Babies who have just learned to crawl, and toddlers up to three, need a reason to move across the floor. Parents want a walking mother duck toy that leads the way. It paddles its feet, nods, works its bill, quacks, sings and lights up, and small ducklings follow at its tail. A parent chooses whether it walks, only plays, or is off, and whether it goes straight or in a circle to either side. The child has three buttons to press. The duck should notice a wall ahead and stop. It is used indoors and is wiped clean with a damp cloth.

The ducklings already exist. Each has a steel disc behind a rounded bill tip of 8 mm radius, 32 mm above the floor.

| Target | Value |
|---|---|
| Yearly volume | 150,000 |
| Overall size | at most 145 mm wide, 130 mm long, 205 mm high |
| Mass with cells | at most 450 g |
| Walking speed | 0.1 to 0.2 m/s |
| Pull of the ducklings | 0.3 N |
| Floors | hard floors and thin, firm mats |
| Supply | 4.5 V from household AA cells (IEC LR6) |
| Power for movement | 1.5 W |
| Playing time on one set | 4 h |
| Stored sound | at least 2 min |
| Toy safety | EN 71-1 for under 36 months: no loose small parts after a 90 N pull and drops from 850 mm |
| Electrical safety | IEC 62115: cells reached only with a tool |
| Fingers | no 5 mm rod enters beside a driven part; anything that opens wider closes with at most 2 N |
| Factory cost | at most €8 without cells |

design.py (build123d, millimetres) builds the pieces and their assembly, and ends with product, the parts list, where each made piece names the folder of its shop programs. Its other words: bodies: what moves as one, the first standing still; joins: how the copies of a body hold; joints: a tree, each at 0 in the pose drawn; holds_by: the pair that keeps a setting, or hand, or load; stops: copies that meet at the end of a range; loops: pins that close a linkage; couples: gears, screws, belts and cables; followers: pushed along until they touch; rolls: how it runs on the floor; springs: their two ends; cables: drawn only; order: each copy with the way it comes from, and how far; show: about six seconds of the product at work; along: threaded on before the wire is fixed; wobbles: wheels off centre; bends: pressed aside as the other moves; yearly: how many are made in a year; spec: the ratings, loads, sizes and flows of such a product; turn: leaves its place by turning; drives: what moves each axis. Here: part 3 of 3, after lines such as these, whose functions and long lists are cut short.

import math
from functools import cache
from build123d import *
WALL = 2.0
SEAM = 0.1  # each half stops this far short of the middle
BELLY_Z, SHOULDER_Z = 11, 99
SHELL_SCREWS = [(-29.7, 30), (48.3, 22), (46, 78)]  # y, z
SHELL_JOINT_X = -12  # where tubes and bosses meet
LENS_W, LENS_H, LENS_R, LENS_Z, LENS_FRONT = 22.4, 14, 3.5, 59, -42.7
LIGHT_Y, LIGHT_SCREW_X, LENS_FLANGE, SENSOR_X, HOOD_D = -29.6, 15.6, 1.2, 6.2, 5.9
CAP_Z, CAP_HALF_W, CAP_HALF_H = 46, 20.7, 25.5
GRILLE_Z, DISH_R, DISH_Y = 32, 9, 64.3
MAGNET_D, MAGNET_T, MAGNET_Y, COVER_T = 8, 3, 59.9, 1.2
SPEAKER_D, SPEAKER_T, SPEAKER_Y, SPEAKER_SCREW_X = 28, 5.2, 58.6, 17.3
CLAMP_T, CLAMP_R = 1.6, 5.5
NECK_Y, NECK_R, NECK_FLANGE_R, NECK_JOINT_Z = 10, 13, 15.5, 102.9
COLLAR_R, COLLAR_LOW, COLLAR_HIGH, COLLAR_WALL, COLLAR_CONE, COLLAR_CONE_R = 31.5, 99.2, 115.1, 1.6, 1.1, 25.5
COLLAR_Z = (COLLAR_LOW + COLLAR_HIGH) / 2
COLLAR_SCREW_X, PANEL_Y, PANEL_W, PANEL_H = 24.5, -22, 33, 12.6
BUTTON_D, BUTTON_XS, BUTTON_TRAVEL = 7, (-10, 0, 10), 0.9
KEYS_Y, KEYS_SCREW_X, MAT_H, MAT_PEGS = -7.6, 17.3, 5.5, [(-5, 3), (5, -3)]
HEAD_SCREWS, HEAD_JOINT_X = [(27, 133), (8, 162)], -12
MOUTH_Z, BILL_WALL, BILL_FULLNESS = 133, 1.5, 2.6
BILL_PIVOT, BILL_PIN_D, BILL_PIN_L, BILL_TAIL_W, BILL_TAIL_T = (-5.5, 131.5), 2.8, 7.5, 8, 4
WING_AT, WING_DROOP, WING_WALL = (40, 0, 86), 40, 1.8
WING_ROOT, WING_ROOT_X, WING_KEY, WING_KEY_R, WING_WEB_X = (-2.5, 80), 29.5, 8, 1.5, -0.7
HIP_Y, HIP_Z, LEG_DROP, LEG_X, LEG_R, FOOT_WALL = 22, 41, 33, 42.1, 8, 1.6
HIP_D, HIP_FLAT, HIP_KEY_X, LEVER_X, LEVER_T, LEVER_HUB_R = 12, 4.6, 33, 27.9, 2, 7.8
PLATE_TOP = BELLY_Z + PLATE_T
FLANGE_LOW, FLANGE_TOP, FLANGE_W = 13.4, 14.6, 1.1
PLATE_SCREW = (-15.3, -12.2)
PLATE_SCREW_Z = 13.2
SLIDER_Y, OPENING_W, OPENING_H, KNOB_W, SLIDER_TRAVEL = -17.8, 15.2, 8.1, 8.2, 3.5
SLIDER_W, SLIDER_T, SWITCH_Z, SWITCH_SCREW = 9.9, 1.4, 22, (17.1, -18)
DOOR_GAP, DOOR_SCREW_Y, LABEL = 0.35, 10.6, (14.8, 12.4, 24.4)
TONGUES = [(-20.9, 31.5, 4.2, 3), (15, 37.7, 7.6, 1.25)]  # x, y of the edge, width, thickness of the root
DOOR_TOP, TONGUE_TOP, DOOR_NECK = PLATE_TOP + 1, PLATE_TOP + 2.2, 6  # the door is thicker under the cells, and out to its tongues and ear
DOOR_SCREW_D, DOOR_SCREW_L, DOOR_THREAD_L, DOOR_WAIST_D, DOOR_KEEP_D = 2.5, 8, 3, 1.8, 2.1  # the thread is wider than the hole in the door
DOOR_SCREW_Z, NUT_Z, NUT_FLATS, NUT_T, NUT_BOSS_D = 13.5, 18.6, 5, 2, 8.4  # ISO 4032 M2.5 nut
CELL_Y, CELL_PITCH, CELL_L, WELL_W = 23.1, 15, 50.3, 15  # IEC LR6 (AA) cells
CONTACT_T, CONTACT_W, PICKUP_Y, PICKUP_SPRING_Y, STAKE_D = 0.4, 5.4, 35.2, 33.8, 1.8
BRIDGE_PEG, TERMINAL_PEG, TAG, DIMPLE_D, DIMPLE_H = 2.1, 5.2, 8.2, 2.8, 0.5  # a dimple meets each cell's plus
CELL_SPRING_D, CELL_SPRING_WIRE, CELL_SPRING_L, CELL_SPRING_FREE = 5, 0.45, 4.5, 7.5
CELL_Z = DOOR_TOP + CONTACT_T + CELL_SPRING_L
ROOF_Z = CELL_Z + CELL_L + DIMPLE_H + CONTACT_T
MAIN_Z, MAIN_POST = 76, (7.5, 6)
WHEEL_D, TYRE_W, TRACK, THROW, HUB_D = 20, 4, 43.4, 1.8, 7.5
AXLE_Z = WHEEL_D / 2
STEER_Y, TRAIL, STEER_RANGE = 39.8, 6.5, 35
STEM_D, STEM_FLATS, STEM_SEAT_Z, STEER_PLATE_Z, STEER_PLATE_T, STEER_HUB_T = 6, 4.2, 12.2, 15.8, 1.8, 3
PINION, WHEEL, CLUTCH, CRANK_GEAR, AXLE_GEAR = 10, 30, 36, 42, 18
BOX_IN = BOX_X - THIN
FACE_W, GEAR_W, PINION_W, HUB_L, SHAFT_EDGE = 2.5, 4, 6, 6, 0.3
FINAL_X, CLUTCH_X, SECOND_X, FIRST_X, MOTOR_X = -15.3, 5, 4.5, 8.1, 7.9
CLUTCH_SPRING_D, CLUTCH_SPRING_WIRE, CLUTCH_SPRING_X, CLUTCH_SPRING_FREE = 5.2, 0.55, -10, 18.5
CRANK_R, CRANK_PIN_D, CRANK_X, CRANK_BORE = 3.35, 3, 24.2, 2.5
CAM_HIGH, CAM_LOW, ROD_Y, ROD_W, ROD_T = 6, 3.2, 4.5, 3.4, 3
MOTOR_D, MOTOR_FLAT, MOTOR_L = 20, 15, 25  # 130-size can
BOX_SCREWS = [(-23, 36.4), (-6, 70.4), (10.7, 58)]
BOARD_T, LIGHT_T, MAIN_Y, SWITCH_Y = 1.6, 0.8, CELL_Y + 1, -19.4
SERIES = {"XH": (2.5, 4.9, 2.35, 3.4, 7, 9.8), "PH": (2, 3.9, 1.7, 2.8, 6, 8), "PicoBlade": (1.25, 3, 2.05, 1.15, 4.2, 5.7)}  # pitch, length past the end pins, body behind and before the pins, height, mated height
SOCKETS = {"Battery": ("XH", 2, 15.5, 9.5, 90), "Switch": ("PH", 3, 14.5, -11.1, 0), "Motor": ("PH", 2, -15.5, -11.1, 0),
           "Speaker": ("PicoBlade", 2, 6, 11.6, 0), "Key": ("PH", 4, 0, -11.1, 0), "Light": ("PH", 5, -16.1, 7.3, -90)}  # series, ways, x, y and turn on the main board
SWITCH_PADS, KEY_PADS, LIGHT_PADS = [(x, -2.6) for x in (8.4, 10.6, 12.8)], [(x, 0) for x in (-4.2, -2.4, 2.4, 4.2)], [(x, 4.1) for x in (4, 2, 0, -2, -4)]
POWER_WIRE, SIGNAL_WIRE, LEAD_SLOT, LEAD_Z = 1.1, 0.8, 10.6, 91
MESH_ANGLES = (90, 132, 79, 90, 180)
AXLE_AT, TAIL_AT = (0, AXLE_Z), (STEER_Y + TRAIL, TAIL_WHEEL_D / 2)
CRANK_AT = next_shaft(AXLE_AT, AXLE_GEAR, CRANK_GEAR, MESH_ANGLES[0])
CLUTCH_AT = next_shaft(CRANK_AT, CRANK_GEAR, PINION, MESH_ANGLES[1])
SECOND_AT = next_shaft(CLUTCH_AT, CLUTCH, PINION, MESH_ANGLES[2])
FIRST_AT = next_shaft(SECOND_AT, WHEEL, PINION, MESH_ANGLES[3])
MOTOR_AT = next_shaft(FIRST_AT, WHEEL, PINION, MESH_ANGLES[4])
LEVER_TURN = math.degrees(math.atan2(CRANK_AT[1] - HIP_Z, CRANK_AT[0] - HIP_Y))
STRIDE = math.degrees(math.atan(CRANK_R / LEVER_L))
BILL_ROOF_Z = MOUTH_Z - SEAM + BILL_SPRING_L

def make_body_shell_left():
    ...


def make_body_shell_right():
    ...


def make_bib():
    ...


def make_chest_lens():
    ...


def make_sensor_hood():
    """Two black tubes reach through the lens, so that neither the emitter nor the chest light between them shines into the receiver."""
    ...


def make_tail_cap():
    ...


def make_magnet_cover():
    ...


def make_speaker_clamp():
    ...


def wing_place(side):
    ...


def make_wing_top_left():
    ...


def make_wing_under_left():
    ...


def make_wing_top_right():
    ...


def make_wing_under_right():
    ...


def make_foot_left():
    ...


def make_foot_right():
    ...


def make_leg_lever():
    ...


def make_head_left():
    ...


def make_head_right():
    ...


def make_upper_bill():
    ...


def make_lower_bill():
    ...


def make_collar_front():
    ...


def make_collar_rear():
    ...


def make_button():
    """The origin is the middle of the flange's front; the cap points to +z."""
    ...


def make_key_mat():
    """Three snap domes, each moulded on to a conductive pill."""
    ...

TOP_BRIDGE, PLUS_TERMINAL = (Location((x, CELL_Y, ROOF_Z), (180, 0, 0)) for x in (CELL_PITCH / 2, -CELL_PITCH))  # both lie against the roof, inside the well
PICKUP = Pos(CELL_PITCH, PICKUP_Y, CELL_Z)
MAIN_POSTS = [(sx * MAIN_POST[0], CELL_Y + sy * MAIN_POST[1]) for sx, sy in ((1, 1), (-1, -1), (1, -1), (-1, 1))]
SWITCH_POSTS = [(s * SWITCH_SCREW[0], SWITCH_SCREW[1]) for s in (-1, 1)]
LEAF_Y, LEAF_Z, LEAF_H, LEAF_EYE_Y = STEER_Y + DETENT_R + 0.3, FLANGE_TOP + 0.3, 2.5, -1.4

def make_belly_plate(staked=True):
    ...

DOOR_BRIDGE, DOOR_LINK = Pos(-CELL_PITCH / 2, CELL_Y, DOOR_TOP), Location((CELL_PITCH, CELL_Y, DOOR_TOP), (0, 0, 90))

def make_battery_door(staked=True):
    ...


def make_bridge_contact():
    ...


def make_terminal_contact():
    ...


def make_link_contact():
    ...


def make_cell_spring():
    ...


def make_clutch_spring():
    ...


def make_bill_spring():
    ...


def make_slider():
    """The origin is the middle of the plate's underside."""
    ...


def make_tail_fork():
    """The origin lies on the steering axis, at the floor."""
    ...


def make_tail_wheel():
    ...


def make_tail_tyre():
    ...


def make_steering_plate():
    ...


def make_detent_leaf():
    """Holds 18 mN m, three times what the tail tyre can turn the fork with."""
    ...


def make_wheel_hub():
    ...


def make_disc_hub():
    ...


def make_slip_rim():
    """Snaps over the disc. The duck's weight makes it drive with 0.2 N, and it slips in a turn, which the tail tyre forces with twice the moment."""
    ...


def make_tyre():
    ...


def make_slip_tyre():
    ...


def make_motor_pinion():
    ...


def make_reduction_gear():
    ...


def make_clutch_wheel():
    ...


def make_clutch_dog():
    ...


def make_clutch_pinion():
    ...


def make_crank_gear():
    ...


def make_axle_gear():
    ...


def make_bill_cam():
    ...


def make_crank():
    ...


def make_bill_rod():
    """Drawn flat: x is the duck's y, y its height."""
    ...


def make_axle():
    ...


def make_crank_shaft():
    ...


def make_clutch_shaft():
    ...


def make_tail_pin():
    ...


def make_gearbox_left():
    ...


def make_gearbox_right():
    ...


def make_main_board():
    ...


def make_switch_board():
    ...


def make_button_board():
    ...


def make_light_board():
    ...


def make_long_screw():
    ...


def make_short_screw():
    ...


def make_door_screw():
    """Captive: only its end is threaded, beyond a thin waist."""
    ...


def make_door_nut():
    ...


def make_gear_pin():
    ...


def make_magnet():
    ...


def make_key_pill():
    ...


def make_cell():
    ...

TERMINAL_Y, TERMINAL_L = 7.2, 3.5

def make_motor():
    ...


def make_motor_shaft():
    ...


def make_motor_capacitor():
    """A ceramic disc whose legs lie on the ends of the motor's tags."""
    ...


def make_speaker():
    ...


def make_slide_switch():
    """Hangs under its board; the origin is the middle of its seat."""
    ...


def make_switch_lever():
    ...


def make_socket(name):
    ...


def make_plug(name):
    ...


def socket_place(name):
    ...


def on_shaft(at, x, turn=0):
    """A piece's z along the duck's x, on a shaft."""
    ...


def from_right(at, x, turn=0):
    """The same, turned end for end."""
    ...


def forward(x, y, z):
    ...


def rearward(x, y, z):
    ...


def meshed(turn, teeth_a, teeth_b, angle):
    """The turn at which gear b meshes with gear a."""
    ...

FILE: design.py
def hip(side):
    return Location((0, HIP_Y, HIP_Z), (side * STRIDE, 0, 0))


if __name__ == "__main__":
    crank_turn = meshed(0, AXLE_GEAR, CRANK_GEAR, MESH_ANGLES[0])
    clutch_turn = meshed(crank_turn, CRANK_GEAR, PINION, MESH_ANGLES[1])
    second_turn = meshed(clutch_turn, CLUTCH, PINION, MESH_ANGLES[2])
    first_turn = meshed(second_turn, WHEEL, PINION, MESH_ANGLES[3])
    motor_turn = meshed(first_turn, WHEEL, PINION, MESH_ANGLES[4])
    long_screw, short_screw, pill, gear, gear_pin = make_long_screw(), make_short_screw(), make_key_pill(), make_reduction_gear(), make_gear_pin()
    crank, lever, button, cell, cell_spring = make_crank(), make_leg_lever(), make_button(), make_cell(), make_cell_spring()
    bridge, terminal = make_bridge_contact(), make_terminal_contact()
    hip_at, door_z, top_spring_z = (HIP_Y, HIP_Z), DOOR_TOP + CONTACT_T, ROOF_Z - CONTACT_T - CELL_SPRING_L
    assembly = Compound(children=[
        Pos() * make_belly_plate(),  # Belly plate-1
        Pos() * make_body_shell_left(),  # Body shell left-1
        Pos() * make_body_shell_right(),  # Body shell right-1
        *[on_shaft(at, SHELL_JOINT_X + WALL) * long_screw for at in SHELL_SCREWS],  # Shell screw
        Pos() * make_bib(),  # Bib-1
        Pos() * make_chest_lens(),  # Chest lens-1
        forward(0, LIGHT_Y, LENS_Z) * make_sensor_hood(),  # Sensor hood-1
        forward(0, LIGHT_Y + LIGHT_T, LENS_Z) * make_light_board(),  # Light board-1
        *[rearward(s * LIGHT_SCREW_X, LIGHT_Y + LIGHT_T, LENS_Z) * short_screw for s in (-1, 1)],  # Light board screw
        Pos() * make_tail_cap(),  # Tail cap-1
        rearward(0, MAGNET_Y, GRILLE_Z) * make_magnet(),  # Magnet-1
        forward(0, MAGNET_Y, GRILLE_Z) * make_magnet_cover(),  # Magnet cover-1
        forward(0, SPEAKER_Y, CAP_Z) * make_speaker(),  # Speaker-1
        forward(0, SPEAKER_Y - SPEAKER_T, CAP_Z) * make_speaker_clamp(),  # Speaker clamp-1
        *[forward(s * SPEAKER_SCREW_X, SPEAKER_Y - SPEAKER_T - CLAMP_T, CAP_Z) * long_screw for s in (-1, 1)],  # Speaker screw
        wing_place(1) * make_wing_top_left(),  # Wing top left-1
        wing_place(1) * make_wing_under_left(),  # Wing under left-1
        wing_place(-1) * make_wing_top_right(),  # Wing top right-1
        wing_place(-1) * make_wing_under_right(),  # Wing under right-1
        *[place(WING_ROOT, s * (WING_ROOT_X - WALL)) * long_screw for s, place in ((1, from_right), (-1, on_shaft))],  # Wing screw
        hip(1) * make_foot_left(),  # Foot left-1
        hip(-1) * make_foot_right(),  # Foot right-1
        on_shaft(hip_at, LEVER_X, LEVER_TURN + STRIDE) * lever,  # Leg lever-1
        from_right(hip_at, -LEVER_X, LEVER_TURN - STRIDE) * lever,  # Leg lever-2
        *[place(hip_at, s * LEVER_X) * long_screw for s, place in ((1, from_right), (-1, on_shaft))],  # Hip screw
        Pos() * make_head_left(),  # Head left-1
        Pos() * make_head_right(),  # Head right-1
        *[on_shaft(at, HEAD_JOINT_X + WALL) * long_screw for at in HEAD_SCREWS],  # Head screw
        Pos() * make_upper_bill(),  # Upper bill-1
        Pos() * make_lower_bill(),  # Lower bill-1
        Pos(0, ROD_Y, MOUTH_Z - SEAM) * make_bill_spring(),  # Bill spring-1
        Plane.YZ.location * make_bill_rod(),  # Bill rod-1
        Pos() * make_collar_front(),  # Collar front-1
        Pos() * make_collar_rear(),  # Collar rear-1
        *[rearward(s * COLLAR_SCREW_X, NECK_Y + WALL, COLLAR_Z) * long_screw for s in (-1, 1)],  # Collar screw
        *[forward(x, PANEL_Y + COLLAR_WALL, COLLAR_Z) * button for x in BUTTON_XS],  # Button
        forward(0, KEYS_Y, COLLAR_Z) * make_key_mat(),  # Key mat-1
        *[forward(x, KEYS_Y - BUTTON_TRAVEL, COLLAR_Z) * pill for x in BUTTON_XS],  # Key pill
        forward(0, KEYS_Y + BOARD_T, COLLAR_Z) * make_button_board(),  # Button board-1
        *[rearward(s * KEYS_SCREW_X, KEYS_Y + BOARD_T, COLLAR_Z) * long_screw for s in (-1, 1)],  # Button board screw
        Pos() * make_gearbox_right(),  # Gearbox right-1
        Pos() * make_gearbox_left(),  # Gearbox left-1
        *[on_shaft(at, WALL) * long_screw for at in BOX_SCREWS],  # Gearbox screw
        Location((*PLATE_SCREW, PLATE_SCREW_Z), (180, 0, 0)) * long_screw,  # Plate screw-1
        on_shaft(MOTOR_AT, MOTOR_X) * make_motor(),  # Motor-1
        on_shaft(MOTOR_AT, MOTOR_X) * make_motor_shaft(),  # Motor shaft-1
        on_shaft(MOTOR_AT, MOTOR_X - MOTOR_L - TERMINAL_L) * make_motor_capacitor(),  # Motor capacitor-1
        on_shaft(MOTOR_AT, BOX_IN - 4.2, motor_turn) * make_motor_pinion(),  # Motor pinion-1
        on_shaft(FIRST_AT, FIRST_X, first_turn) * gear,  # Reduction gear-1
        on_shaft(SECOND_AT, SECOND_X, second_turn) * gear,  # Reduction gear-2
        *[on_shaft(at, x - 4.5) * gear_pin for at, x in ((FIRST_AT, FIRST_X), (SECOND_AT, SECOND_X))],  # Gear pin
        on_shaft(CLUTCH_AT, 0) * make_clutch_shaft(),  # Clutch shaft-1
        on_shaft(CLUTCH_AT, CLUTCH_X, clutch_turn) * make_clutch_wheel(),  # Clutch wheel-1
        on_shaft(CLUTCH_AT, CLUTCH_X + FACE_W, clutch_turn) * make_clutch_dog(),  # Clutch dog-1
        on_shaft(CLUTCH_AT, CLUTCH_SPRING_X) * make_clutch_spring(),  # Clutch spring-1
        on_shaft(CLUTCH_AT, FINAL_X, clutch_turn) * make_clutch_pinion(),  # Clutch pinion-1
        on_shaft(CRANK_AT, 0, LEVER_TURN + 90) * make_crank_shaft(),  # Crank shaft-1
        on_shaft(CRANK_AT, FINAL_X, crank_turn) * make_crank_gear(),  # Crank gear-1
        from_right(CRANK_AT, ROD_T / 2) * make_bill_cam(),  # Bill cam-1
        on_shaft(CRANK_AT, CRANK_X, LEVER_TURN + 90) * crank,  # Crank-1
        from_right(CRANK_AT, -CRANK_X, LEVER_TURN - 90) * crank,  # Crank-2
        on_shaft(AXLE_AT, 0) * make_axle(),  # Axle-1
        on_shaft(AXLE_AT, FINAL_X) * make_axle_gear(),  # Axle gear-1
        on_shaft(AXLE_AT, TRACK / 2) * make_disc_hub(),  # Disc hub-1
        on_shaft((THROW, AXLE_Z), TRACK / 2) * make_slip_rim(),  # Slip rim-1
        from_right(AXLE_AT, -TRACK / 2) * make_wheel_hub(),  # Wheel hub-1
        on_shaft((THROW, AXLE_Z), TRACK / 2) * make_slip_tyre(),  # Slip tyre-1
        from_right((THROW, AXLE_Z), -TRACK / 2) * make_tyre(),  # Tyre-1

        Pos(0, STEER_Y, 0) * make_tail_fork(),  # Tail fork-1
        on_shaft(TAIL_AT, 0) * make_tail_wheel(),  # Tail wheel-1
        on_shaft(TAIL_AT, 0) * make_tail_tyre(),  # Tail tyre-1
        on_shaft(TAIL_AT, 0) * make_tail_pin(),  # Tail pin-1
        Pos(0, STEER_Y, STEER_PLATE_Z) * make_steering_plate(),  # Steering plate-1
        Pos(0, STEER_Y, STEER_PLATE_Z + STEER_HUB_T) * long_screw,  # Steering screw-1
        Pos(0, LEAF_Y, LEAF_Z) * make_detent_leaf(),  # Detent leaf-1
        Pos(0, SLIDER_Y, FLANGE_TOP) * make_slider(),  # Slider-1
        Pos(0, SLIDER_Y, SWITCH_Z) * make_slide_switch(),  # Slide switch-1
        Pos(0, SLIDER_Y, SWITCH_Z) * make_switch_lever(),  # Switch lever-1
        Pos(0, SWITCH_Y, SWITCH_Z) * make_switch_board(),  # Switch board-1
        *[Pos(*at, SWITCH_Z + BOARD_T) * long_screw for at in SWITCH_POSTS],  # Switch board screw
        Pos(0, MAIN_Y, MAIN_Z) * make_main_board(),  # Main board-1
        socket_place("Battery") * make_socket("Battery"),  # Battery socket-1
        socket_place("Battery") * make_plug("Battery"),  # Battery plug-1
        socket_place("Switch") * make_socket("Switch"),  # Switch socket-1
        socket_place("Switch") * make_plug("Switch"),  # Switch plug-1
        socket_place("Motor") * make_socket("Motor"),  # Motor socket-1
        socket_place("Motor") * make_plug("Motor"),  # Motor plug-1
        socket_place("Speaker") * make_socket("Speaker"),  # Speaker socket-1
        socket_place("Speaker") * make_plug("Speaker"),  # Speaker plug-1
        socket_place("Key") * make_socket("Key"),  # Key socket-1
        socket_place("Key") * make_plug("Key"),  # Key plug-1
        socket_place("Light") * make_socket("Light"),  # Light socket-1
        socket_place("Light") * make_plug("Light"),  # Light plug-1
        *[Pos(*at, MAIN_Z + BOARD_T) * long_screw for at in MAIN_POSTS[:2]],  # Main board screw
        Pos() * make_battery_door(),  # Battery door-1
        Location((0, DOOR_SCREW_Y, DOOR_SCREW_Z), (180, 0, 0)) * make_door_screw(),  # Door screw-1
        Pos(0, DOOR_SCREW_Y, NUT_Z) * make_door_nut(),  # Door nut-1
        *[place * bridge for place in (TOP_BRIDGE, DOOR_BRIDGE)],  # Bridge contact
        *[place * terminal for place in (PLUS_TERMINAL, PICKUP)],  # Terminal contact
        DOOR_LINK * make_link_contact(),  # Link contact-1
        *[Pos(*at) * cell_spring for at in ((0, CELL_Y, top_spring_z), (-CELL_PITCH, CELL_Y, door_z), (CELL_PITCH, CELL_Y, door_z), (CELL_PITCH, PICKUP_SPRING_Y, door_z))],  # Cell spring
        *[place * cell for place in (Pos(-CELL_PITCH, CELL_Y, CELL_Z), Location((0, CELL_Y, top_spring_z), (180, 0, 0)), Pos(CELL_PITCH, CELL_Y, CELL_Z))],  # Cell
    ])


WHITE, GREEN, YELLOW, RED, DARK = "#f6f6f3 plastic", "#b7d296 plastic", "#f2b916 plastic", "#d9585a plastic", "#3d3a3e plastic"
NATURAL, GREY, POM = "#efece0 plastic", "#8b8d90 plastic", "acetal (POM)"
MADE = {
    **{name: ("ABS", WHITE) for name in ("Belly plate", "Battery door", "Body shell left", "Body shell right", "Tail cap", "Magnet cover", "Speaker clamp", "Head left", "Head right",
                                         "Wing top left", "Wing under left", "Wing top right", "Wing under right")},
    **{name: ("ABS", GREEN) for name in ("Bib", "Collar front", "Collar rear")},
    **{name: ("ABS", YELLOW) for name in ("Foot left", "Foot right", "Upper bill", "Lower bill", "Button")},
    **{name: ("ABS", GREY) for name in ("Gearbox left", "Gearbox right")},
    **{name: (POM, NATURAL) for name in ("Motor pinion", "Reduction gear", "Clutch wheel", "Clutch dog", "Clutch pinion", "Crank gear", "Axle gear", "Bill cam", "Bill rod", "Crank",
                                         "Leg lever", "Steering plate", "Detent leaf")},
    **{name: ("cold-heading steel C10C", "nickel steel") for name in ("Axle", "Crank shaft", "Clutch shaft", "Tail pin")},
    **{name: ("steel DC01", "nickel steel") for name in ("Bridge contact", "Terminal contact", "Link contact")},
    **{name: ("spring steel", "steel") for name in ("Clutch spring", "Bill spring")},
    "Cell spring": ("spring steel", "nickel steel"),
    **{name: ("FR4", "green") for name in ("Main board", "Switch board", "Button board", "Light board")},
    "Chest lens": ("ABS", "#fbfbfa plastic"),
    "Slider": ("ABS", RED), "Wheel hub": ("ABS", DARK), "Disc hub": ("ABS", DARK), "Slip rim": ("PP", DARK), "Sensor hood": ("ABS", "black plastic"),
    **{name: ("TPE", "#443e42 rubber") for name in ("Tyre", "Slip tyre", "Tail tyre")},
    "Tail fork": (POM, WHITE), "Tail wheel": ("PP", DARK), "Key mat": ("silicone", "#dfe3e0 rubber")}
pieces = {name: {"folder": name.lower().replace(" ", "_"), "material": material, "finish": finish} for name, (material, finish) in MADE.items()}
pieces["Belly plate"]["set"] = pieces["Battery door"]["set"] = True  # heat stakes
pieces["Detent leaf"]["flexible"] = pieces["Speaker clamp"]["flexible"] = True
MOTOR, SWITCH = "130 brushed DC motor 4.5 V 1.5 W, 8000 rpm under load, knurled shaft", "slide switch 2P3T with detent, 2 A"
pieces |= {
    **{name: {"bought": "TAPPING 2.6x8"} for name in ("Shell screw", "Speaker screw", "Wing screw", "Hip screw", "Head screw", "Collar screw", "Gearbox screw",
                                                      "Button board screw", "Switch board screw", "Main board screw", "Steering screw", "Plate screw")},
    "Light board screw": {"bought": "TAPPING 2.6x6"},
    "Door screw": {"bought": "captive pan head screw M2.5x8, waisted shank, cross recess", "material": "steel", "finish": "zinc steel", "grams": 0.45,
                   "threads": [{"male": True, "d": DOOR_SCREW_D, "pitch": 0.45, "from": [0, 0, DOOR_THREAD_L - DOOR_SCREW_L], "to": [0, 0, -DOOR_SCREW_L]}]},
    "Key pill": {"bought": "carbon contact pill 3.5 x 0.5, conductive silicone, under 100 ohm", "material": "silicone", "finish": "black rubber", "grams": 0.006},
    # Each gear pin lies between two blind holes.
    "Door nut": {"bought": "ISO4032 M2.5"}, "Gear pin": {"bought": "ISO2338 1.5x16"},
    "Magnet": {"bought": "MAGNET 8x3"}, "Cell": {"bought": "CELL AA", "grams": 23},
    "Motor": {"bought": MOTOR, "material": "steel", "finish": "zinc steel", "grams": 17},
    "Motor shaft": {"bought": MOTOR, "material": "steel", "finish": "steel", "grams": 0.9},
    "Motor capacitor": {"bought": "ceramic disc capacitor 100 nF 50 V", "material": "ceramic", "finish": "#c9802e plastic", "grams": 0.2},
    "Speaker": {"bought": "speaker 28 mm 8 ohm 0.5 W", "material": "steel", "finish": "zinc steel", "grams": 6},
    "Slide switch": {"bought": SWITCH, "material": "steel", "finish": "nickel steel", "grams": 1.2},
    "Switch lever": {"bought": SWITCH, "material": POM, "finish": "black plastic", "grams": 0.1},
    **{f"{name} {half}": {"bought": f"{series} {half}, {ways} ways", "material": "PA6", "finish": NATURAL, "grams": ways / 20}
       for name, (series, ways, *_) in SOCKETS.items() for half in ("socket", "plug")}}

X, Y, Z = [1, 0, 0], [0, 1, 0], [0, 0, 1]
LEFT, RIGHT, FRONT, REAR, ABOVE, BELOW = X, [-1, 0, 0], [0, -1, 0], Y, Z, [0, 0, -1]


def copies(name, count):
    return [f"{name}-{k + 1}" for k in range(count)]


def put(names, way=None, travel=40):
    return {"put": [names] if isinstance(names, str) else names, **({"from": way, "travel": travel} if way else {})}


def group(name, *steps):
    return {"group": name, "steps": list(steps)}


def hinge(name, moves, at, **more):
    return {"name": name, "type": "hinge", "on": "frame", "moves": moves, "at": [0, *at], "axis": X, **more}


def side_steps(side, way, k):
    inward = [-way[0], 0, 0]
    droop = math.radians(WING_DROOP)
    return [group(f"{side} wing", put(f"Wing under {side}-1"), put(f"Wing top {side}-1", [way[0] * math.sin(droop), 0, math.cos(droop)], 15)),
            group(f"{side} side", put(f"Body shell {side}-1"), put(f"@{side} wing", way), put(f"Wing screw-{k}", inward), put(f"Foot {side}-1", way),
                  put(f"Leg lever-{k}", inward, 60), put(f"Hip screw-{k}", inward))]


def lead(colour, d, socket, pin_no, *corners):
    """A wire that rises from a pin of a plug and runs round the corners, bent to 3.6 diameters, to its tag or pad."""
    series, ways = SOCKETS[socket][:2]
    start = (socket_place(socket) * Pos(SERIES[series][0] * (pin_no - (ways + 1) / 2), 0, SERIES[series][5])).position
    points = [start, Vector(start.X, start.Y, corners[0][2]), *map(Vector, corners)]
    runs = [(b - a).normalized() for a, b in zip(points, points[1:])]
    through = [(start, runs[0])]
    for corner, before, after in zip(points[1:], runs, runs[1:]):
        reach = 3.6 * d * math.tan(math.radians(before.get_angle(after)) / 2)
        through += [(corner - before * reach, before), (corner + after * reach, after)]
    return {"d": d, "finish": f"{colour} plastic", "through": [["frame", list(at), list(way)] for at, way in [*through, (points[-1], runs[-1])]]}


PLUS_TAG, MINUS_TAG = ((place * Pos(TAG, 0, z)).position for place, z in ((PLUS_TERMINAL, 0), (PICKUP, CONTACT_T)))
MOTOR_TAG_X, SPEAKER_TAG = MOTOR_X - MOTOR_L - TERMINAL_L + 0.9, (SPEAKER_Y - 3.2, CAP_Z + 11)
COLOURS = ("orange", "yellow", "green", "blue", "black")
HINGE_A, HINGE_B = (Vector(x, y + 0.4, PLATE_TOP) for x, y, *_ in TONGUES)
DOOR_AXIS, DOOR_OPEN = (HINGE_B - HINGE_A).normalized(), 11
DOOR_OUT = Vector(DOOR_AXIS.Y, -DOOR_AXIS.X, 0).rotate(Axis((0, 0, 0), DOOR_AXIS), DOOR_OPEN)
BILL_OPEN = 16.6

product = {
    "name": "Walking duck toy",
    "yearly": 150000,
    "pieces": pieces,
    "bodies": {
        "frame": ["Belly plate-1"],
        "axle": ["Axle-1", "Axle gear-1", "Disc hub-1", "Wheel hub-1", "Tyre-1"], "left wheel": ["Slip rim-1", "Slip tyre-1"],
        "crank shaft": ["Crank shaft-1", "Crank gear-1", "Bill cam-1", *copies("Crank", 2)],
        # The clutch wheel is loose on its shaft, and turns with it only until the dogs ride out
        "clutch": ["Clutch shaft-1", "Clutch pinion-1", "Clutch spring-1", "Clutch wheel-1", "Clutch dog-1"],
        "second gear": ["Reduction gear-2"], "first gear": ["Reduction gear-1"], "rotor": ["Motor shaft-1", "Motor pinion-1"],
        "left leg": ["Foot left-1", "Leg lever-1", "Hip screw-1"], "right leg": ["Foot right-1", "Leg lever-2", "Hip screw-2"],
        "bill rod": ["Bill rod-1"], "lower bill": ["Lower bill-1"],
        "tail fork": ["Tail fork-1", "Tail pin-1", "Steering plate-1", "Steering screw-1"], "tail wheel": ["Tail wheel-1", "Tail tyre-1"],
        "slider": ["Slider-1", "Switch lever-1"], **{f"button {k}": [f"Button-{k}"] for k in (1, 2, 3)}},
    "joins": [
        *([carrier, copy, "press"] for carrier, seated in (
            ("Axle-1", ["Axle gear-1", "Disc hub-1", "Wheel hub-1"]), ("Crank shaft-1", ["Crank gear-1", "Bill cam-1", *copies("Crank", 2)]),
            ("Clutch shaft-1", ["Clutch pinion-1", "Clutch dog-1"]), ("Motor shaft-1", ["Motor pinion-1"]), ("Tail pin-1", ["Tail fork-1"]),
            ("Button board-1", ["Key mat-1"])) for copy in seated),
        ["Disc hub-1", "Slip rim-1", "snap"], ["Slip rim-1", "Slip tyre-1", "overmould"], ["Wheel hub-1", "Tyre-1", "overmould"], ["Tail wheel-1", "Tail tyre-1", "overmould"],
        *(["Key mat-1", copy, "overmould"] for copy in copies("Key pill", 3)),
        *([f"Wing top {side}-1", f"Wing under {side}-1", "glue"] for side in ("left", "right")),
        ["Magnet cover-1", "Tail cap-1", "glue"],
        *(["Belly plate-1", copy, "stake"] for copy in ("Bridge contact-1", *copies("Terminal contact", 2), "Detent leaf-1", "Door nut-1")),
        *(["Battery door-1", copy, "stake"] for copy in ("Bridge contact-2", "Link contact-1")),
        *([f"Cell spring-{k + 1}", copy, "solder"] for k, copy in enumerate(("Bridge contact-1", "Bridge contact-2", "Link contact-1", "Link contact-1"))),
        *([f"{name} socket-1", other, join] for name in SOCKETS for other, join in (("Main board-1", "solder"), (f"{name} plug-1", "press"))),
        ["Slide switch-1", "Switch board-1", "solder"], ["Motor capacitor-1", "Motor-1", "solder"]],
    "joints": [
        hinge("drive", "axle", AXLE_AT), hinge("crank", "crank shaft", CRANK_AT), hinge("clutch", "clutch", CLUTCH_AT),
        hinge("second gear", "second gear", SECOND_AT), hinge("first gear", "first gear", FIRST_AT), hinge("rotor", "rotor", MOTOR_AT),
        # The hips and the bill have the ranges that crank and cam give them; their stops lie 1.4 and 2 degrees further
        hinge("left hip", "left leg", (HIP_Y, HIP_Z), range=[-2 * STRIDE - 0.1, 0.1]), hinge("right hip", "right leg", (HIP_Y, HIP_Z), range=[-0.1, 2 * STRIDE + 0.1]),
        {"name": "bill rod", "type": "slide", "on": "frame", "moves": "bill rod", "at": [0, ROD_Y, 60], "axis": Z, "range": [0, CAM_HIGH - CAM_LOW]},
        hinge("bill", "lower bill", BILL_PIVOT, range=[0, BILL_OPEN]),
        {"name": "steering", "type": "hinge", "on": "frame", "moves": "tail fork", "at": [0, STEER_Y, BELLY_Z], "axis": Z, "range": [-STEER_RANGE, STEER_RANGE],
         "holds_by": ["Detent leaf-1", "Steering plate-1"]},
        hinge("tail wheel", "tail wheel", TAIL_AT, on="tail fork"), hinge("left wheel", "left wheel", (THROW, AXLE_Z), on="axle"),
        {"name": "mode", "type": "slide", "on": "frame", "moves": "slider", "at": [0, SLIDER_Y, FLANGE_TOP], "axis": X, "range": [-SLIDER_TRAVEL, SLIDER_TRAVEL],
         "holds_by": ["Slide switch-1", "Switch lever-1"]},
        *({"name": f"button {k + 1}", "type": "slide", "on": "frame", "moves": f"button {k + 1}", "at": [x, PANEL_Y, COLLAR_Z], "axis": Y, "range": [0, BUTTON_TRAVEL],
           "holds_by": ["Key mat-1", f"Button-{k + 1}"]} for k, x in enumerate(BUTTON_XS))],
    "stops": [
        *({"joint": "steering", "at": s * STEER_RANGE, "between": ["Steering plate-1", "Belly plate-1"]} for s in (-1, 1)),
        *({"joint": "mode", "at": s * SLIDER_TRAVEL, "between": ["Slider-1", "Belly plate-1"]} for s in (-1, 1)),
        *({"joint": f"button {k}", "at": 0, "between": [f"Button-{k}", "Collar front-1"]} for k in (1, 2, 3))],
    "couples": [
        {"follows": "crank", "drive": "drive", "ratio": -AXLE_GEAR / CRANK_GEAR, "between": ["Crank gear-1", "Axle gear-1"]},
        {"follows": "clutch", "drive": "crank", "ratio": -CRANK_GEAR / PINION, "between": ["Clutch pinion-1", "Crank gear-1"]},
        {"follows": "second gear", "drive": "clutch", "ratio": -CLUTCH / PINION, "between": ["Reduction gear-2", "Clutch wheel-1"]},
        {"follows": "first gear", "drive": "second gear", "ratio": -WHEEL / PINION, "between": ["Reduction gear-1", "Reduction gear-2"]},
        {"follows": "rotor", "drive": "first gear", "ratio": -WHEEL / PINION, "between": ["Motor pinion-1", "Reduction gear-1"]}],
    "loops": [{"between": [leg, "crank shaft"], "type": "slot", "axis": X,
               "at": [s * (LEVER_X + LEVER_T / 2), *(Vector(*CRANK_AT) + Vector(CRANK_R, 0).rotate(Axis.Z, LEVER_TURN + s * 90))][:3],
               "along": [0, math.cos(math.radians(LEVER_TURN + s * STRIDE)), math.sin(math.radians(LEVER_TURN + s * STRIDE))]} for leg, s in (("left leg", 1), ("right leg", -1))],
    "followers": [{"joint": "bill rod", "between": ["Bill rod-1", "Bill cam-1"], "toward": -1}, {"joint": "bill", "between": ["Lower bill-1", "Bill rod-1"], "toward": -1}],
    "springs": [{"copy": "Bill spring-1", "from": ["frame", [0, ROD_Y, BILL_ROOF_Z]], "to": ["lower bill", [0, ROD_Y, MOUTH_Z - SEAM]]}],
    # One rail: 4.5 V from three AA cells, 0.5 A running and 1.5 A with the motor stalled, behind a 1.1 A resettable fuse on the main board.
    # The motor, which runs on 0.33 A, has a resettable fuse of its own: it holds 0.5 A and trips at 1 A.
    # Battery lead (26 AWG, XH): from the two terminal contacts. Switch lead (26 AWG, PH): the slider breaks the plus lead at OFF, and signals GO.
    # Motor lead (26 AWG, PH): low-side AO3400A, 5.7 A, with a flyback diode. Speaker lead (30 AWG, PicoBlade): WTN6170 voice chip, 170 s of sound.
    # Key lead (30 AWG, PH): three buttons to inputs of the ATtiny1614. Light lead (30 AWG, PH): chest light, infrared emitter and receiver.
    # Each solder joint gets a dab of hot melt as its relief, which isn't drawn
    # The key lead comes soldered to its board. The shells close round it at their seam, and the head's open notch comes down over it;
    # its loop gives 35 mm, so that the front collar lies before the neck until then.
    "cables": [
        lead("red", POWER_WIRE, "Battery", 1, (22.5, 24, LEAD_Z + 1), (22.3, CELL_Y, 74), (PLUS_TAG.X, PLUS_TAG.Y, 74), PLUS_TAG),
        lead("black", POWER_WIRE, "Battery", 2, (23, 28.5, LEAD_Z + 1), (MINUS_TAG.X, MINUS_TAG.Y, 70), MINUS_TAG),
        *(lead(colour, POWER_WIRE, "Switch", k + 1, (16 + 1.8 * k, 1, LEAD_Z), (19.8 + 1.5 * k, SWITCH_Y + y, 66), (19.8 + 1.5 * k, SWITCH_Y + y, 39 - k),
               (x, SWITCH_Y + y, 30 - k), (x, SWITCH_Y + y, SWITCH_Z + BOARD_T)) for k, (colour, (x, y)) in enumerate(zip(("white", "orange", "red"), SWITCH_PADS))),
        *(lead(colour, POWER_WIRE, "Motor", k + 1, (-20 + 2 * k, -2, LEAD_Z), (-21.2 + 1.5 * k, -8, z), (MOTOR_TAG_X, MOTOR_AT[0] + 1, z))
          for k, (colour, z) in enumerate((("red", MOTOR_AT[1] - TERMINAL_Y), ("blue", MOTOR_AT[1] + TERMINAL_Y)))),
        *(lead("yellow", SIGNAL_WIRE, "Speaker", k + 1, (-3 + 2.4 * k, 40.5, LEAD_Z - 3), (x, 40.5, SPEAKER_TAG[1]), (x, *SPEAKER_TAG)) for k, x in enumerate((-3, 3))),
        *(lead(colour, SIGNAL_WIRE, "Key", k + 1, (x, 31, 88.6), (x, 31, 94.5), (x, NECK_Y + 3, 94.5), (x, NECK_Y + 3, COLLAR_Z), (x, KEYS_Y + BOARD_T, COLLAR_Z))
          for k, (colour, (x, _)) in enumerate(zip(COLOURS[1:], KEY_PADS))),
        *(lead(colour, SIGNAL_WIRE, "Light", k + 1, (-6 - 1.3 * k, 31 - 2.5 * k, LEAD_Z), (-6 - 1.3 * k, -8, LEAD_Z), (x, LIGHT_Y + LIGHT_T + 3, 74), (x, LIGHT_Y + LIGHT_T + 3, LENS_Z + y),
               (x, LIGHT_Y + LIGHT_T, LENS_Z + y)) for k, (colour, (x, y)) in enumerate(zip(COLOURS, LIGHT_PADS)))],
    "bends": [["Detent leaf-1", "Steering plate-1"], *(["Key mat-1", copy] for copy in copies("Button", 3))],
    "rolls": {"along": FRONT, "wheels": [["drive", "Tyre-1"], ["left wheel", "Slip tyre-1"], ["tail wheel", "Tail tyre-1"]], "driven_by": "drive", "wobbles": True},
    # The motor gives 0.8 mN m at 8000 rpm; the clutch slips at the peak figure.
    "drives": [{"joint": "drive", "by": ["Motor-1", "Motor shaft-1"], "rated": 0.03, "peak": 0.042, "speed": 820}],
    "order": [
        group("clutch", put("Clutch shaft-1"), put("Clutch pinion-1", RIGHT), put("Clutch spring-1", LEFT), put("Clutch wheel-1", LEFT), put("Clutch dog-1", LEFT)),
        group("crank shaft", put("Crank shaft-1"), put("Crank gear-1", RIGHT), put("Bill cam-1", LEFT)),
        group("axle", put("Axle-1"), put("Axle gear-1", RIGHT)),
        group("motor", put(["Motor-1", "Motor shaft-1"]), put("Motor pinion-1", LEFT, 15), put("Motor capacitor-1", RIGHT, 10)),
        group("slip rim", put("Slip rim-1"), put("Slip tyre-1", LEFT, 10)),
        group("wheel 1", put("Disc hub-1"), put("@slip rim", LEFT, 10)),
        group("wheel 2", put("Wheel hub-1"), put("Tyre-1", RIGHT, 10)),
        group("gearbox", put("Gearbox right-1"), put(copies("Gear pin", 2), LEFT, 20), put("@motor", LEFT, 45), put("@axle", LEFT, 50), put("@crank shaft", LEFT, 60),
              put("Bill rod-1", LEFT, 35), put("@clutch", LEFT, 50), put("Reduction gear-2", LEFT, 25), put("Reduction gear-1", LEFT, 25), put("Gearbox left-1", LEFT),
              put(copies("Gearbox screw", 3), LEFT), put("@wheel 1", LEFT, 15), put("@wheel 2", RIGHT, 15), put("Crank-1", LEFT, 15), put("Crank-2", RIGHT, 15)),
        group("tail wheel", put("Tail wheel-1"), put("Tail tyre-1", LEFT, 10)),
        group("tail fork", put("Tail fork-1"), put("@tail wheel", BELOW, 15), put("Tail pin-1", LEFT, 20)),
        group("switch board", put("Switch board-1"), put(["Slide switch-1", "Switch lever-1"], BELOW, 10)),
        group("main board", put("Main board-1"), put([f"{name} socket-1" for name in SOCKETS], ABOVE, 10)),
        group("top bridge", put("Bridge contact-1"), put("Cell spring-1", BELOW, 10)),
        group("tail cap", put("Tail cap-1"), put("Magnet-1", FRONT, 20), put("Magnet cover-1", FRONT, 20), put("Speaker-1", FRONT, 20), put("Speaker clamp-1", FRONT, 20),
              put(copies("Speaker screw", 2), FRONT, 20)),
        group("bib", put("Bib-1"), put("Chest lens-1", REAR), put("Sensor hood-1", REAR), put("Light board-1", REAR), put(copies("Light board screw", 2), REAR)),
        *side_steps("left", LEFT, 1), *side_steps("right", RIGHT, 2),
        # The right half lies on its side and holds each bill by its pins; the spring goes in squeezed, over the two pips.
        group("head", put("Head right-1"), put("Upper bill-1", LEFT), put("Lower bill-1", LEFT), put("Bill spring-1", LEFT, 15), put("Head left-1", LEFT), put(copies("Head screw", 2), LEFT, 60)),
        group("key mat", put("Key mat-1"), put(copies("Key pill", 3), REAR, 5)),
        group("keys", put("Button board-1"), put("@key mat", FRONT, 10)),
        group("collar front", put("Collar front-1"), put(copies("Button", 3), REAR), put("@keys", REAR), put(copies("Button board screw", 2), REAR)),
        group("door bridge", put("Bridge contact-2"), put("Cell spring-2", ABOVE, 10)),
        group("door link", put("Link contact-1"), put(["Cell spring-3", "Cell spring-4"], ABOVE, 10)),
        group("door", put("Battery door-1"), put("@door bridge", ABOVE, 10), put("@door link", ABOVE, 10)),
        put("Belly plate-1"), put("@top bridge", BELOW, 75), put("Terminal contact-1", BELOW, 75), put("Terminal contact-2", ABOVE, 70), put("Door nut-1", ABOVE, 70),
        put("@tail fork", BELOW, 20), put("Steering plate-1", ABOVE, 70), put("Steering screw-1", ABOVE, 70), put("Detent leaf-1", ABOVE, 20),
        put("Slider-1", ABOVE, 20), put("@switch board", ABOVE, 20), put(copies("Switch board screw", 2), ABOVE, 20),
        put("@gearbox", ABOVE, 85), put("Plate screw-1", BELOW, 25), put("@main board", ABOVE, 20), put(copies("Main board screw", 2), ABOVE, 20),
        put([f"{name} plug-1" for name in SOCKETS if name not in ("Speaker", "Light")], ABOVE, 12),
        # One arm holds the bib until the right side is on. The cranks stand as drawn, and each foot is held against its nearer stop:
        # its slot then lies 0.7 off the pin, of the 1.8 that funnel and point take up.
        put("@bib", FRONT), put("Light plug-1", ABOVE, 12),
        put("@right side", RIGHT, 60), put("@tail cap", LEFT, 60), put("Speaker plug-1", ABOVE, 8), put("@left side", LEFT, 70), put(copies("Shell screw", 3), LEFT, 70),
        put("@head", ABOVE, 50), put("@collar front", FRONT, 55), put("Collar rear-1", REAR, 55), put(copies("Collar screw", 2), REAR),
        put(copies("Cell", 3), BELOW, 75),
        {"put": ["@door"], "turn": {"at": HINGE_A, "axis": DOOR_AXIS, "angle": DOOR_OPEN}, "path": [DOOR_OUT * 1.3, [0, 0, -25]]}, put("Door screw-1", BELOW, 25)],
    "show": [
        {"move": {"mode": SLIDER_TRAVEL}, "seconds": 0.4}, {"move": {"button 2": BUTTON_TRAVEL}, "seconds": 0.25}, {"move": {"button 2": 0}, "light": True, "seconds": 0.25},
        {"move": {"drive": 1440}, "seconds": 3.6, "steady": True}, {"move": {"steering": STEER_RANGE}, "seconds": 0.5}, {"move": {"steering": -STEER_RANGE}, "seconds": 0.7},
        {"move": {"steering": 0, "mode": 0}, "seconds": 0.5}],
    "spec": {"size": [128, 113, 182], "grams": 380, "volts": 4.5, "watts": 1.5, "run_hours": 4, "use": "toy"},
}
